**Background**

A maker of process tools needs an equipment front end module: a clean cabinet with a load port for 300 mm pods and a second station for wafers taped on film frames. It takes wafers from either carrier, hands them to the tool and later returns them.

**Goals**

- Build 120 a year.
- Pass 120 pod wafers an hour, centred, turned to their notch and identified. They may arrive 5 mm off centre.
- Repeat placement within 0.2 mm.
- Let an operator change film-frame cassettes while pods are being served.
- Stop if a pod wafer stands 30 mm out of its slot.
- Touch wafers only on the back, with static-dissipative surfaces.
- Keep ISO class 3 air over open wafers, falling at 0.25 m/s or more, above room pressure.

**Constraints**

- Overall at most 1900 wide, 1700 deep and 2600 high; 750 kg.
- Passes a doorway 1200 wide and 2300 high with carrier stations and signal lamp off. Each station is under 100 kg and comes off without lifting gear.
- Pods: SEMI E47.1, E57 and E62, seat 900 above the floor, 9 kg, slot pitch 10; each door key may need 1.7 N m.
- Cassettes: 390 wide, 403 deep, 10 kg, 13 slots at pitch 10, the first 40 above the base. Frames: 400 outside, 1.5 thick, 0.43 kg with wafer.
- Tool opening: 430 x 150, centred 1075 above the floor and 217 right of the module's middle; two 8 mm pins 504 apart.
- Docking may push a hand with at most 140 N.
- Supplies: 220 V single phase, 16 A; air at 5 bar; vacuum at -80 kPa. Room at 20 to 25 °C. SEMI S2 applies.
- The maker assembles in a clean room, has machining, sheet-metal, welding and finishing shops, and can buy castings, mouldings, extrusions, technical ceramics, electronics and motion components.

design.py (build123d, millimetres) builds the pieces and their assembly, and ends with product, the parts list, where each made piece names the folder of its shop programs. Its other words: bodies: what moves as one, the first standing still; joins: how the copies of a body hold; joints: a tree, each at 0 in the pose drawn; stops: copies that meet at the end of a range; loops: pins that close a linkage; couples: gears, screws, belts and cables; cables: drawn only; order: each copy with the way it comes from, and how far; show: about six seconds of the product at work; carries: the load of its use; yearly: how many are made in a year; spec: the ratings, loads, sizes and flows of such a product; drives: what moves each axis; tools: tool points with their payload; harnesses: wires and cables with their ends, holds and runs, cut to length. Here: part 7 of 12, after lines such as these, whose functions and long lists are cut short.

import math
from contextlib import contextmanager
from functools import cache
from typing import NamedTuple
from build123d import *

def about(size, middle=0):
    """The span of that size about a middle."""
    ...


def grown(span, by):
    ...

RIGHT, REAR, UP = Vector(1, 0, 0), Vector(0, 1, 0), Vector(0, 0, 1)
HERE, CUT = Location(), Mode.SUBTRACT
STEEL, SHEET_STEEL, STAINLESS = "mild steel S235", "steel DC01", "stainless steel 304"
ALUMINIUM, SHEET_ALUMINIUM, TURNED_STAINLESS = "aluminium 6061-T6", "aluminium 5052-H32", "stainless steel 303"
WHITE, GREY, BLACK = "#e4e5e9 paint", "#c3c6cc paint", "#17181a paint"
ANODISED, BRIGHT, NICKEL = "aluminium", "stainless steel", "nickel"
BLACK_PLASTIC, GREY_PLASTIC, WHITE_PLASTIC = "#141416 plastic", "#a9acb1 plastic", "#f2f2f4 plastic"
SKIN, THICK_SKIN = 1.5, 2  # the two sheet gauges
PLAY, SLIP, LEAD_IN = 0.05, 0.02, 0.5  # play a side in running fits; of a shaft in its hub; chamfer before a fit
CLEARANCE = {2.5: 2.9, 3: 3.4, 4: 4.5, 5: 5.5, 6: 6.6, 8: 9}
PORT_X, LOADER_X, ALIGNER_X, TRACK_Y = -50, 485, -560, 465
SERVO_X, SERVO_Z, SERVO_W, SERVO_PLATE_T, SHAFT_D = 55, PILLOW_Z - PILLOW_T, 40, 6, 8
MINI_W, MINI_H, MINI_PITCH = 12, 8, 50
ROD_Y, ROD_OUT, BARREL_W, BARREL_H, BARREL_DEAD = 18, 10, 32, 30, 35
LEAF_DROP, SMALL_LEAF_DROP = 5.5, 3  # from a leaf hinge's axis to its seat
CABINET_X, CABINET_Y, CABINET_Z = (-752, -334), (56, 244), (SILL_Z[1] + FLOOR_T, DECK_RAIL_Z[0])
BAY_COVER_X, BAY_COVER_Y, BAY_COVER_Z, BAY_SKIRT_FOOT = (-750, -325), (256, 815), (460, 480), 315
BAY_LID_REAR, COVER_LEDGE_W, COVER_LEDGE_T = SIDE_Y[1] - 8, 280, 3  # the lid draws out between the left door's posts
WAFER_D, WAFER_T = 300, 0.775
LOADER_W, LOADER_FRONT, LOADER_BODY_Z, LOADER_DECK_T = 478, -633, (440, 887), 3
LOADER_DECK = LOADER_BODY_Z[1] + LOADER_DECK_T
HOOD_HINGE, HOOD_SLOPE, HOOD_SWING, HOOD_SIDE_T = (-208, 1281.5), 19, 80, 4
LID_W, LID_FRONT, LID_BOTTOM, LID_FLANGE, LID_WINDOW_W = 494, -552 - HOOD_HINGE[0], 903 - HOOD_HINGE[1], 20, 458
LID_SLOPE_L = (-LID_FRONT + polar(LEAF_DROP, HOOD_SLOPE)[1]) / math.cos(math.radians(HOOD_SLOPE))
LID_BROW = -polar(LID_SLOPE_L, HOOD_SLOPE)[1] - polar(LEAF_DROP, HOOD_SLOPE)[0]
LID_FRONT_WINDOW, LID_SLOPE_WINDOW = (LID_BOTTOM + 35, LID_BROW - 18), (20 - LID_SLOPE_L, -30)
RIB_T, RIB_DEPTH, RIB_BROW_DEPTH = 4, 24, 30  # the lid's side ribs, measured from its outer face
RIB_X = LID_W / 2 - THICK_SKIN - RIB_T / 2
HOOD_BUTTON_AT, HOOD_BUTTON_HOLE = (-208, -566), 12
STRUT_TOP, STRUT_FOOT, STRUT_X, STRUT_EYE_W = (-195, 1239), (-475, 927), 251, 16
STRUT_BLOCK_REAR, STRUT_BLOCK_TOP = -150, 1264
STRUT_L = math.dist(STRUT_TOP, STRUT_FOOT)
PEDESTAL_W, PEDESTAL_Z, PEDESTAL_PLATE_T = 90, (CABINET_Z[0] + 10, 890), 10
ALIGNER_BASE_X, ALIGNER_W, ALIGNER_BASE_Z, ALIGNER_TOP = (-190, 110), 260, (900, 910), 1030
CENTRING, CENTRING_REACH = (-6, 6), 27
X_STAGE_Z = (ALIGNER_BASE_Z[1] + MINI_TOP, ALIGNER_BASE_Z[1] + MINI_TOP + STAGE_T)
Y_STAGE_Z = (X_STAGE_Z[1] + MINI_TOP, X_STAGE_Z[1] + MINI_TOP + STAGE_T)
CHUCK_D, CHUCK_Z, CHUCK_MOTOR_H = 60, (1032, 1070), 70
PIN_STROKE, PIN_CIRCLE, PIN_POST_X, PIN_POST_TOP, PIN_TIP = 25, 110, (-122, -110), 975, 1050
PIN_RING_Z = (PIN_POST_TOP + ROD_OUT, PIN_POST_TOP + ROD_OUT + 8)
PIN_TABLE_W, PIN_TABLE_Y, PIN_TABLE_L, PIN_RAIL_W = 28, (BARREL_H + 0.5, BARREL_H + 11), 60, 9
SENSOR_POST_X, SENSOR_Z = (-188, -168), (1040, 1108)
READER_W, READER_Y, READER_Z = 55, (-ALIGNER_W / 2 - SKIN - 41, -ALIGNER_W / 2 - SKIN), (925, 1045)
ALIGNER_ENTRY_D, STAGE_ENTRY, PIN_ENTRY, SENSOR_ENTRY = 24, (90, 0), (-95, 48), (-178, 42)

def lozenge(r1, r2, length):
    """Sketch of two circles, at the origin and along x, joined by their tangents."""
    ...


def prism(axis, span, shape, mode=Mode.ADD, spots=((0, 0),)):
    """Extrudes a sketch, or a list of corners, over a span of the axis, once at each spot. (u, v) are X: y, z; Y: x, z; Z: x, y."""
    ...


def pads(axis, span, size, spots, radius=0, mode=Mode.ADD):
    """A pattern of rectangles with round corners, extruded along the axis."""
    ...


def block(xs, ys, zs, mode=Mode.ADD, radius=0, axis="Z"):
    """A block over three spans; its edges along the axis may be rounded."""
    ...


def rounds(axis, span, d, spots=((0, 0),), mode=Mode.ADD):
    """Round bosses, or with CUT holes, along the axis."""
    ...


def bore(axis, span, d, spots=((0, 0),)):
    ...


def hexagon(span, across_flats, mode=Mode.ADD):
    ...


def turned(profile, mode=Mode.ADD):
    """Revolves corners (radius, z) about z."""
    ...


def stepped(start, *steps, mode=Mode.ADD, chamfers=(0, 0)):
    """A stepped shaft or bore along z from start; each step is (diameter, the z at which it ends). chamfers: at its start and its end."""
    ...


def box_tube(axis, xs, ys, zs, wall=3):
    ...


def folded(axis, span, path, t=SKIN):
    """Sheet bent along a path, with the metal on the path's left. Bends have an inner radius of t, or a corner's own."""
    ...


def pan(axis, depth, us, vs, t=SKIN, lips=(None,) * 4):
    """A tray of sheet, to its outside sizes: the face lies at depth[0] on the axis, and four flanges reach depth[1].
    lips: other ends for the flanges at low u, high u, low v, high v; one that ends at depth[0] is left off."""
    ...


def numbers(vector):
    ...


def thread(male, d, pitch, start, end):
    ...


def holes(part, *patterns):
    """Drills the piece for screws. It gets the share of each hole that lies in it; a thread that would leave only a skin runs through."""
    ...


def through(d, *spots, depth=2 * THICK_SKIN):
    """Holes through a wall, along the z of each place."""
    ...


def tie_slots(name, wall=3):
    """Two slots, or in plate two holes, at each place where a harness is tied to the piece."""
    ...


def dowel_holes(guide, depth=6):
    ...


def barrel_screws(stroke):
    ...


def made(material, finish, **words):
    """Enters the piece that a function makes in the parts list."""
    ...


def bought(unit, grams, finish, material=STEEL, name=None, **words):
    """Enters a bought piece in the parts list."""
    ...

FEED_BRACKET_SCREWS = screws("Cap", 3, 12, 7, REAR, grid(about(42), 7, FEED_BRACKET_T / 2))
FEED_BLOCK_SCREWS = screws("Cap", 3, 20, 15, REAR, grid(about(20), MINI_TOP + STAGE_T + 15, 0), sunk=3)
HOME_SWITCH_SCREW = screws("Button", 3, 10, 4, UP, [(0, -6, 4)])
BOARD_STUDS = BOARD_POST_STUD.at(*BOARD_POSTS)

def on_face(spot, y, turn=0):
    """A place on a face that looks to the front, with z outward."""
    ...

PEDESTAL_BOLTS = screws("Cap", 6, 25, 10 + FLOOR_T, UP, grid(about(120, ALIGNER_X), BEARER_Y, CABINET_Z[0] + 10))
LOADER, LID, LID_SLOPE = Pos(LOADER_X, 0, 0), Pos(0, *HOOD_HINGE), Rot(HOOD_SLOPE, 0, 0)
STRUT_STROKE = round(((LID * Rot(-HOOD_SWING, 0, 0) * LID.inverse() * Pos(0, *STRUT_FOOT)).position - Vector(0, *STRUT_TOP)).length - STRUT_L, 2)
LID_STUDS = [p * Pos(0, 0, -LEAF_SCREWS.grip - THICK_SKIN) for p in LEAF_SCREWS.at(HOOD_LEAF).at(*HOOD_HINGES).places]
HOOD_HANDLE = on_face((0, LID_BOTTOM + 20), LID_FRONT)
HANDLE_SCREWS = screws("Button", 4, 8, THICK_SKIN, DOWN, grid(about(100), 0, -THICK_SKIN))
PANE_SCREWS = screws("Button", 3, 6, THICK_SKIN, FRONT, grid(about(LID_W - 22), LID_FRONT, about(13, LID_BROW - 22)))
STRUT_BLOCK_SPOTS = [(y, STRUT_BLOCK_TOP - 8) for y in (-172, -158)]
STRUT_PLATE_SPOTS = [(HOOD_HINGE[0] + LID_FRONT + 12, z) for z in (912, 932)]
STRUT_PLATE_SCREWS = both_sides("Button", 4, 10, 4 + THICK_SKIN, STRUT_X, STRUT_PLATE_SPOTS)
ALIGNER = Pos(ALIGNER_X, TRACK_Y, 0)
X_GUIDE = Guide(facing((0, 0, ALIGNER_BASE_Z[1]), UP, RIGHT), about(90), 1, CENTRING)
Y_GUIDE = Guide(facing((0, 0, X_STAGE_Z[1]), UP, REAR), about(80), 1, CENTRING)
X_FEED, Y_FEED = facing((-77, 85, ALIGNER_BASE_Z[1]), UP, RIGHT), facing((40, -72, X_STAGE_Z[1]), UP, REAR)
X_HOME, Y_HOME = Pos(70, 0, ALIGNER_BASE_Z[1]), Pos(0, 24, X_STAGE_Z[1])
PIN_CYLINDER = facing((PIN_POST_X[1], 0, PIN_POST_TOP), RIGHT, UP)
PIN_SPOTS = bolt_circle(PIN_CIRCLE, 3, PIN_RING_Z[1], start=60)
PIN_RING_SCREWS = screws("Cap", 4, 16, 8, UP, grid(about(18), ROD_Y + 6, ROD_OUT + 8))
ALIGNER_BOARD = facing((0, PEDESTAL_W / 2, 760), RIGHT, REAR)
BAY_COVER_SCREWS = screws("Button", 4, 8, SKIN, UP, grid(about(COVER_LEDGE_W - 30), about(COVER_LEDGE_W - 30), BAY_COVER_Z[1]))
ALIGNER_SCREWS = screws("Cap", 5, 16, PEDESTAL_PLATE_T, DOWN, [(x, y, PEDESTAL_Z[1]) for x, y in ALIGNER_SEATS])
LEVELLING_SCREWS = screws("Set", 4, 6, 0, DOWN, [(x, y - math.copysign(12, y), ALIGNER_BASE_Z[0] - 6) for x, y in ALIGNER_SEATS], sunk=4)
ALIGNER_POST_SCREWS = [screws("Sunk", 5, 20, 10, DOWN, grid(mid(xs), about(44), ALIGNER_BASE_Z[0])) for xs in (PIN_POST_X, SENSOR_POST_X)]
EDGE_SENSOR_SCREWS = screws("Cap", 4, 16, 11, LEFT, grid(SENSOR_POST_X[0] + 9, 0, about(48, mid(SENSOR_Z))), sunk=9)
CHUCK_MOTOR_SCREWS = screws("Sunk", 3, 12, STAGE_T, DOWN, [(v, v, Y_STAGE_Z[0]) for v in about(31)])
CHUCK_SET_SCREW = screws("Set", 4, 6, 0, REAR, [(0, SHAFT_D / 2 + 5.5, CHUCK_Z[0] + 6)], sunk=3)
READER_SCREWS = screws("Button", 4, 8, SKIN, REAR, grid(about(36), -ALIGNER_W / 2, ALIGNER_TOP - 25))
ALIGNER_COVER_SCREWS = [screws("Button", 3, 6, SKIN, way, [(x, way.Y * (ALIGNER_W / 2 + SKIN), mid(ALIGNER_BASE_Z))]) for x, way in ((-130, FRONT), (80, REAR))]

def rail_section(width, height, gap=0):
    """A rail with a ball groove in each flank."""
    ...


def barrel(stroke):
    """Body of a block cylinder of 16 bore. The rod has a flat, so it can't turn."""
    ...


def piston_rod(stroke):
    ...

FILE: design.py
@bought("snap-in push button 24 V for a hole of 12, with a JST PH header", 9, GREY_PLASTIC, "PA6")
def make_hood_button():
    """Asks the loader to park and to release the hood's lock."""
    r, t = HOOD_BUTTON_HOLE / 2 - 0.1, LOADER_DECK_T
    with BuildPart() as part:
        turned([(0, 20), (7, 20, 2), (7, 13), (5, 13), (5, 8), (8, 8, 1), (8, 0), (r, 0), (r, -t), (r + 0.5, -t), (r - 0.2, -t - 4), (r - 1.2, -t - 4), (r - 1.2, 0), (0, 0)])
    return part.part


@bought("coded armature for a magnetic guard lock", 90, BRIGHT)
def make_lock_armature():
    with BuildPart() as part:
        block(about(54), (0, 10.5), about(20), radius=3, axis="Y")
    return part.part


def lid_channel(span, window):
    """A flanged length of the lid, along y with its outer face on z = 0."""
    x = LID_W / 2
    with BuildPart() as part:
        folded("Y", span, [(x, -LID_FLANGE), (x, 0), (-x, 0), (-x, -LID_FLANGE)], THICK_SKIN)
    with BuildPart() as opening:
        block(about(LID_WINDOW_W), window, (-THICK_SKIN - 1, 1), radius=3)
    return part.part, opening.part


@made(SHEET_STEEL, WHITE)
def make_hood_lid():
    start = (LID_SLOPE * Pos(0, -7, -LEAF_DROP)).position
    lengths = ((LID_SLOPE * Pos(0, 0, -LEAF_DROP), (15 - LID_SLOPE_L, -7), LID_SLOPE_WINDOW), (on_face((0, 0), LID_FRONT), (LID_BOTTOM, LID_BROW - 15), LID_FRONT_WINDOW))
    with BuildPart() as part:
        folded("X", about(LID_W - 4 * THICK_SKIN), [(start.Y, start.Z), (LID_FRONT, LID_BROW), (LID_FRONT, LID_BOTTOM)], THICK_SKIN)
        for place, span, window in lengths:
            channel, opening = lid_channel(span, window)
            add(place * channel)
            add(place * opening, mode=CUT)
        through(3, *LID_STUDS)
        holes(part, HANDLE_SCREWS.at(HOOD_HANDLE), PANE_SCREWS, STRUT_PLATE_SCREWS.seen_from(LID))
    return part.part


@made(STEEL, WHITE)
def make_lid_rib():
    """Welded inside each side flange, it closes the lid's corner and carries its gas spring's 26 N m round the brow."""
    def on_slope(depth):
        return tuple((LID_SLOPE * Pos(0, -20, -LEAF_DROP - depth)).position)[1:]

    def at_brow(depth):
        return LID_FRONT + depth, LID_BROW - depth * math.tan(math.radians(45 - HOOD_SLOPE / 2))

    edge, foot = 2 * THICK_SKIN, LID_BOTTOM + 1
    with BuildPart() as part:
        prism("X", about(RIB_T), [(*on_slope(edge), 2), (*at_brow(edge), 2), (LID_FRONT + edge, foot, 2),
                                  (LID_FRONT + RIB_DEPTH, foot, 2), (*at_brow(RIB_BROW_DEPTH), 30), (*on_slope(RIB_DEPTH), 2)])
        bore("X", about(RIB_T), STRUT_PLATE_SCREWS.d, [(y - HOOD_HINGE[0], z - HOOD_HINGE[1]) for y, z in STRUT_PLATE_SPOTS])
    return part.part


@made("PC ESD", "clear")
def make_lid_front_pane():
    with BuildPart() as part:
        block(about(2 * RIB_X - RIB_T - 1), (LID_FRONT + THICK_SKIN, LID_FRONT + THICK_SKIN + 5), (LID_FRONT_WINDOW[0] - 8, LID_FRONT_WINDOW[1] + 9), radius=2, axis="Y")
        holes(part, PANE_SCREWS)
    return part.part


@made("PC ESD", "clear")
def make_lid_top_pane():
    top = -LEAF_DROP - THICK_SKIN
    with BuildPart() as part:
        block(about(LID_WINDOW_W + 10), grown(LID_SLOPE_WINDOW, 7), (top - 3, top), radius=2)
    return part.part


@bought("bow handle, 100 between centres, M4", 30, WHITE, ALUMINIUM, threads=HANDLE_SCREWS.threads())
def make_hood_handle():
    with BuildPart() as part:
        with BuildLine(Plane.XZ):
            FilletPolyline((-50, 0), (-50, 28), (50, 28), (50, 0), radius=12)
        with BuildSketch():
            with Locations((-50, 0)):
                Circle(5)
        sweep()
        holes(part, HANDLE_SCREWS)
    return part.part


@made("foam", "grey rubber")
def make_lid_seal():
    with BuildPart() as part:
        block(about(LOADER_W), (HOOD_HINGE[0] + LID_FRONT, -540), (LOADER_DECK, HOOD_HINGE[1] + LID_BOTTOM))
    return part.part


@made(ALUMINIUM, WHITE)
def make_strut_block():
    (y, z), rear, top = STRUT_TOP, STRUT_BLOCK_REAR, STRUT_BLOCK_TOP
    with BuildPart() as part:
        prism("X", about(12), [(y - 8, z - 8, 3), (rear, z - 8, 3), (rear, top, 3), (y + 8, top, 3), (y - 8, z + 6, 3)])
        bore("X", about(12), 5, [STRUT_TOP])  # M5
        bore("X", about(12), CLEARANCE[4], STRUT_BLOCK_SPOTS)
    return part.part


@made(STAINLESS, BRIGHT)
def make_strut_plate():
    with BuildPart() as part:
        prism("X", about(4), [(-548, 904, 2), (-505, 904, 5), (STRUT_FOOT[0] + 10, STRUT_FOOT[1] - 10, 5), (STRUT_FOOT[0] + 10, 940, 5), (-548, 940, 2)])
        bore("X", about(4), 5, [STRUT_FOOT])  # M5
        bore("X", about(4), CLEARANCE[4], STRUT_PLATE_SPOTS)
    return part.part


@bought("shoulder screw ISO 7379 6x16, M5", 7, BRIGHT, STAINLESS, threads=[thread(True, 5, 0.8, (0, 0, 0), (0, 0, -6))])
def make_strut_pin():
    with BuildPart() as part:
        stepped(-6, (5, 0), (6, STRUT_EYE_W), (10, STRUT_EYE_W + 4.5))
        hexagon((STRUT_EYE_W + 2, STRUT_EYE_W + 4.5), 3, CUT)
    return part.part


GAS_SPRING, STRUT_GLAND = "gas spring 6/15 with eyes, 120 N", (82, 92)


def strut_eye(z):
    rounds("X", about(STRUT_EYE_W - 2 * PLAY), 14, [(0, z)])
    bore("X", about(STRUT_EYE_W), 6 + 2 * PLAY, [(0, z)])


@bought(GAS_SPRING, 48, "chrome")
def make_strut_rod():
    piston = STRUT_GLAND[1] + STRUT_STROKE
    with BuildPart() as part:
        stepped(4, (6, piston), (12, piston + 6))
        strut_eye(0)
    return part.part


@bought(GAS_SPRING, 210, "#3c3d40 paint")
def make_strut_tube():
    with BuildPart() as part:
        stepped(STRUT_GLAND[0], (15, STRUT_L - 18), (8, STRUT_L - 4))
        stepped(STRUT_GLAND[0], (6 + 2 * PLAY, STRUT_GLAND[1]), (12 + 2 * PLAY, STRUT_L - 25), mode=CUT)
        strut_eye(STRUT_L)
    return part.part


# ---- Aligner ----

@made(STEEL, WHITE)
def make_pedestal():
    with BuildPart() as part:
        box_tube("Z", about(PEDESTAL_W), about(PEDESTAL_W), PEDESTAL_Z)
        tie_slots("Pedestal", 4)
        holes(part, BOARD_STUDS.at(ALIGNER_BOARD))
    return part.part


@made(STEEL, WHITE)
def make_pedestal_foot():
    with BuildPart() as part:
        block(about(150), about(230), (CABINET_Z[0], PEDESTAL_Z[0]), radius=8)
        bore("Z", (CABINET_Z[0], PEDESTAL_Z[0]), 40)
        holes(part, PEDESTAL_BOLTS.seen_from(ALIGNER))
    return part.part


@made(STEEL, WHITE)
def make_pedestal_head():
    with BuildPart() as part:
        block(about(150), about(150), (PEDESTAL_Z[1], PEDESTAL_Z[1] + PEDESTAL_PLATE_T), radius=8)
        holes(part, ALIGNER_SCREWS, LEVELLING_SCREWS)
    return part.part


@made(STEEL, WHITE)
def make_cover_ledge():
    zs = (BAY_COVER_Z[1] - SKIN - COVER_LEDGE_T, BAY_COVER_Z[1] - SKIN)
    with BuildPart() as part:
        block(about(COVER_LEDGE_W), about(COVER_LEDGE_W), zs, radius=5)
        block(about(PEDESTAL_W + 0.2), about(PEDESTAL_W + 0.2), zs, CUT)
        block(about(PEDESTAL_W + 44), about(36), zs, CUT, radius=8)  # the aligner's lines
        holes(part, BAY_COVER_SCREWS)
    return part.part


BAY_XS, BAY_YS = [x - ALIGNER_X for x in BAY_COVER_X], [y - TRACK_Y for y in BAY_COVER_Y]
BAY_SEAM = (PEDESTAL_W / 2, BAY_LID_REAR - TRACK_Y)


@made(SHEET_STEEL, WHITE)
def make_bay_cover():
    """With its lid it roofs the computer, the controller and the valves. The bay's fan draws air in round their edges, so heat and dust don't rise."""
    x, y = BAY_SEAM
    with BuildPart() as part:
        pan("Z", BAY_COVER_Z[::-1], BAY_XS, BAY_YS, lips=(BAY_COVER_Z[1], BAY_SKIRT_FOOT, None, None))
        block((BAY_XS[0], x + 1), (BAY_YS[0], y + 1), BAY_COVER_Z, CUT)
        block(about(PEDESTAL_W + 44), about(36), BAY_COVER_Z, CUT, radius=8)  # the aligner's hoses
        holes(part, BAY_COVER_SCREWS)
    return part.part


@made(SHEET_STEEL, WHITE)
def make_bay_lid():
    """Two screws free it, and it draws out through the left door; the pedestal and its lines stay."""
    (x, y), top = BAY_SEAM, BAY_COVER_Z[1]
    with BuildPart() as part:
        pan("Z", BAY_COVER_Z[::-1], (BAY_XS[0], x), (BAY_YS[0], y), lips=(None, top, None, None))
        block(about(PEDESTAL_W + 2), about(PEDESTAL_W + 2), BAY_COVER_Z, CUT)
        block(about(PEDESTAL_W + 44), about(36), BAY_COVER_Z, CUT, radius=8)  # the aligner's feed
        holes(part, BAY_COVER_SCREWS)
    return part.part


@made(ALUMINIUM, ANODISED)
def make_aligner_base():
    with BuildPart() as part:
        block(ALIGNER_BASE_X, about(ALIGNER_W), ALIGNER_BASE_Z)
        bore("Z", ALIGNER_BASE_Z, ALIGNER_ENTRY_D, [STAGE_ENTRY, PIN_ENTRY])
        bore("Z", ALIGNER_BASE_Z, 12, [SENSOR_ENTRY])
        dowel_holes(X_GUIDE)
        holes(part, HOME_SWITCH_SCREW.at(X_HOME), ALIGNER_SCREWS, X_GUIDE.base_screws(), FEED_BRACKET_SCREWS.at(X_FEED), *ALIGNER_POST_SCREWS, *ALIGNER_COVER_SCREWS)
    return part.part


@made(STEEL, NICKEL)
def make_lower_stage():
    """Both stages are steel, as their edges are the flags of the home switches."""
    with BuildPart() as part:
        block((-60, 69), (-75, 102), X_STAGE_Z, radius=3)
        dowel_holes(Y_GUIDE)
        holes(part, HOME_SWITCH_SCREW.at(Y_HOME), X_GUIDE.stage_screws(), Y_GUIDE.base_screws(),
              FEED_BRACKET_SCREWS.at(Y_FEED), FEED_BLOCK_SCREWS.at(X_FEED * Pos(0, 0, CENTRING_REACH)))
    return part.part


@made(STEEL, NICKEL)
def make_upper_stage():
    with BuildPart() as part:
        block(about(112), (-55, 30), Y_STAGE_Z, radius=3)
        holes(part, Y_GUIDE.stage_screws(), CHUCK_MOTOR_SCREWS, FEED_BLOCK_SCREWS.at(Y_FEED * Pos(0, 0, CENTRING_REACH)))
    return part.part


CHUCK_MOTOR = "hollow-shaft stepper motor NEMA 17, 24 V 1.2 A, with encoder and vacuum union"


@bought(CHUCK_MOTOR, 480, BLACK, threads=CHUCK_MOTOR_SCREWS.threads())
def make_chuck_motor_case():
    top = Y_STAGE_Z[1] + CHUCK_MOTOR_H
    with BuildPart() as part:
        block(about(42), about(42), (Y_STAGE_Z[1], top), radius=4)
        stepped(top, (SHAFT_D + 2 * PLAY, top - 45), (4, top - 54), mode=CUT)
        bore("Y", (0, 21), 3, [(0, top - 51)])
        holes(part, CHUCK_MOTOR_SCREWS)
    return part.part


@bought(CHUCK_MOTOR, 24, BRIGHT)
def make_chuck_motor_shaft():
    zs = (Y_STAGE_Z[1] + CHUCK_MOTOR_H - 44.9, CHUCK_Z[0] + 16)
    with BuildPart() as part:
        rounds("Z", zs, SHAFT_D)
        bore("Z", zs, 3)
        block(about(SHAFT_D), (SHAFT_D / 2 - 0.5, SHAFT_D), (CHUCK_Z[0] + 2, CHUCK_Z[0] + 10), CUT)
    return part.part


@made("PEEK ESD", BLACK_PLASTIC)
def make_aligner_chuck():
    bottom, top = CHUCK_Z
    with BuildPart() as part:
        stepped(bottom, (22, top - 8), (CHUCK_D, top))
        stepped(bottom, (SHAFT_D, bottom + 16), (3, top), mode=CUT)
        for r in (12, 25):  # vacuum grooves
            turned([(r - 1.5, top), (r - 1.5, top - 0.5), (r + 1.5, top - 0.5), (r + 1.5, top)], CUT)
        block(about(50), about(4), (top - 0.5, top), CUT)
        holes(part, CHUCK_SET_SCREW)
    return part.part


@made(ALUMINIUM, ANODISED)
def make_pin_post():
    with BuildPart() as part:
        block(PIN_POST_X, about(60), (ALIGNER_BASE_Z[1], PIN_POST_TOP))
        holes(part, ALIGNER_POST_SCREWS[0], barrel_screws(PIN_STROKE).at(PIN_CYLINDER))
    return part.part


PIN_UNIT = "air cylinder 16 x 25 with a slide table on a preloaded ball guide, with two position switches"


@bought(PIN_UNIT, 165, ANODISED, ALUMINIUM)
def make_pin_barrel():
    with BuildPart() as part:
        add(barrel(PIN_STROKE))
        prism("Z", (-PIN_STROKE - BARREL_DEAD, 0), rail_section(PIN_RAIL_W, MINI_H), spots=[(0, BARREL_H)])
    return part.part


@bought(PIN_UNIT, 95, BRIGHT, STAINLESS, threads=PIN_RING_SCREWS.threads())
def make_pin_rod():
    """The rod with its table, which runs on the barrel's rail."""
    (near, far), foot, zs = PIN_TABLE_Y, 0.5, (-PIN_TABLE_L, 0)
    with BuildPart() as part:
        prism("X", about(PIN_TABLE_W), [(ROD_Y - 8, foot), (far, foot), (far, ROD_OUT), (ROD_Y - 8, ROD_OUT)])
        block(about(PIN_RAIL_W + 6), (near, far), (zs[0], foot))
        prism("Z", zs, rail_section(PIN_RAIL_W, MINI_H, SLIP), CUT, [(0, BARREL_H)])
        add(piston_rod(PIN_STROKE))
        holes(part, PIN_RING_SCREWS)
    return part.part


@made(ALUMINIUM, ANODISED, threads=[thread(False, 5, 0.8, spot, (*spot[:2], PIN_RING_Z[0])) for spot in PIN_SPOTS])
def make_pin_ring():
    with BuildPart() as part:
        prism("Z", PIN_RING_Z, Rot(0, 0, 180) * lozenge(PIN_CIRCLE / 2 + 8, PIN_TABLE_W / 2, -PIN_POST_X[1] - ROD_Y - 3))
        bore("Z", PIN_RING_Z, PIN_CIRCLE - 20)
        bore("Z", PIN_RING_Z, 5, PIN_SPOTS)
        holes(part, PIN_RING_SCREWS.at(PIN_CYLINDER))
    return part.part


@made("PEEK ESD", BLACK_PLASTIC, threads=[thread(True, 5, 0.8, (0, 0, -2), (0, 0, -8))])
def make_lift_pin():
    top = PIN_TIP - PIN_RING_Z[1]
    with BuildPart() as part:
        turned([(0, -8), (1.9, -8), (2.5, -7.4), (2.5, -2), (1.9, -2), (1.9, 0), (4, 0), (4, top - 4), (1.5, top), (0, top)])
    return part.part


@made(ALUMINIUM, ANODISED)
def make_sensor_post():
    with BuildPart() as part:
        block(SENSOR_POST_X, about(60), (ALIGNER_BASE_Z[1], SENSOR_Z[1]))
        holes(part, ALIGNER_POST_SCREWS[1], EDGE_SENSOR_SCREWS)
    return part.part


@bought("through-beam CCD edge sensor 24 V, 28 mm line", 190, BLACK, ALUMINIUM, threads=EDGE_SENSOR_SCREWS.threads())
def make_edge_sensor():
    x = SENSOR_POST_X[1]
    with BuildPart() as part:
        block((x, x + 40), about(36), SENSOR_Z, radius=2)
        block((x + 10, x + 40), about(36), (CHUCK_Z[1] - 12, CHUCK_Z[1] + 20), CUT)
        holes(part, EDGE_SENSOR_SCREWS)
    return part.part


@made(SHEET_ALUMINIUM, ANODISED)
def make_aligner_cover():
    top = (ALIGNER_TOP - SKIN, ALIGNER_TOP)
    with BuildPart() as part:
        pan("Z", (ALIGNER_TOP, ALIGNER_BASE_Z[0]), (SENSOR_POST_X[1] + 3, ALIGNER_BASE_X[1] + SKIN), about(ALIGNER_W + 2 * SKIN), lips=(ALIGNER_BASE_Z[1], None, None, None))
        bore("Z", top, 28)
        bore("Z", top, 13, PIN_SPOTS)
        holes(part, READER_SCREWS, *ALIGNER_COVER_SCREWS)
    return part.part


@bought("wafer code camera with its own light, power over Ethernet, 6 W", 380, BLACK, ALUMINIUM, threads=READER_SCREWS.threads())
def make_wafer_reader():
    """Looks up at the SEMI T7 mark beside the notch."""
    top = READER_Z[1]
    with BuildPart() as part:
        block(about(READER_W), READER_Y, READER_Z, radius=3)
        pads("Z", (top - 2, top), (40, 20), [(0, 4 - WAFER_D / 2)], mode=CUT)
        holes(part, READER_SCREWS)
    return part.part


# ==================== Fitting: places, bodies, joints and order ====================

class Bench(NamedTuple):
    """Where the fitter works: the list of steps, the datum, and the body that takes what is put."""
    steps: list
    datum: Location
    body: str


places, bodies, order = {}, {"cabinet": []}, []
joins, joints, stops, loops, couples, drives, tools = [], [], [], [], [], [], []
benches = [Bench(order, HERE, "cabinet")]


def point(*xyz):
    return numbers((benches[-1].datum * Pos(*xyz)).position)


def heading(way):
    return numbers((benches[-1].datum * Pos(way)).position - benches[-1].datum.position)


@contextmanager
def working(at=HERE, body=None):
    """Goes on from another datum, or on another body."""
    last = benches[-1]
    benches.append(Bench(last.steps, last.datum * at, body or last.body))
    yield
    benches.pop()


@contextmanager
def group(name, way, travel, at=HERE, body=None):
    """A sub-assembly that is built aside, and then comes from that way."""
    last = benches[-1]
    benches.append(Bench([], last.datum * at, body or last.body))
    yield
    last.steps.append({"group": name, "steps": benches.pop().steps})
    step(["@" + name], way, travel)

def put(name, at=HERE, body=None):
    """Places a copy, and gives its name."""
    places.setdefault(name, []).append(benches[-1].datum * at)
    copy = f"{name}-{len(places[name])}"
    bodies.setdefault(body or benches[-1].body, []).append(copy)
    return copy


def step(copies, way=UP, travel=60):
    """A step of the order. way: where the copies come from, a list of moves from their place outward, or how they are formed in place."""
    if isinstance(way, str):
        how = {"in_place": way}
    elif isinstance(way, list):
        how = {"path": [heading(move) for move in way]}
    else:
        how = {"from": heading(way), "travel": travel}
    benches[-1].steps.append({"put": copies, **(how if benches[-1].steps else {})})
    return copies


def fit(name, way=UP, travel=60, at=HERE, body=None, **joined):
    """Puts one copy in a step of its own; weld=, glue=, press= and the like name what it is joined to."""
    copy = step([put(name, at, body)], way, travel)[0]
    for how, others in joined.items():
        joins.extend([copy, other, how] for other in ([others] if isinstance(others, str) else others))
    return copy
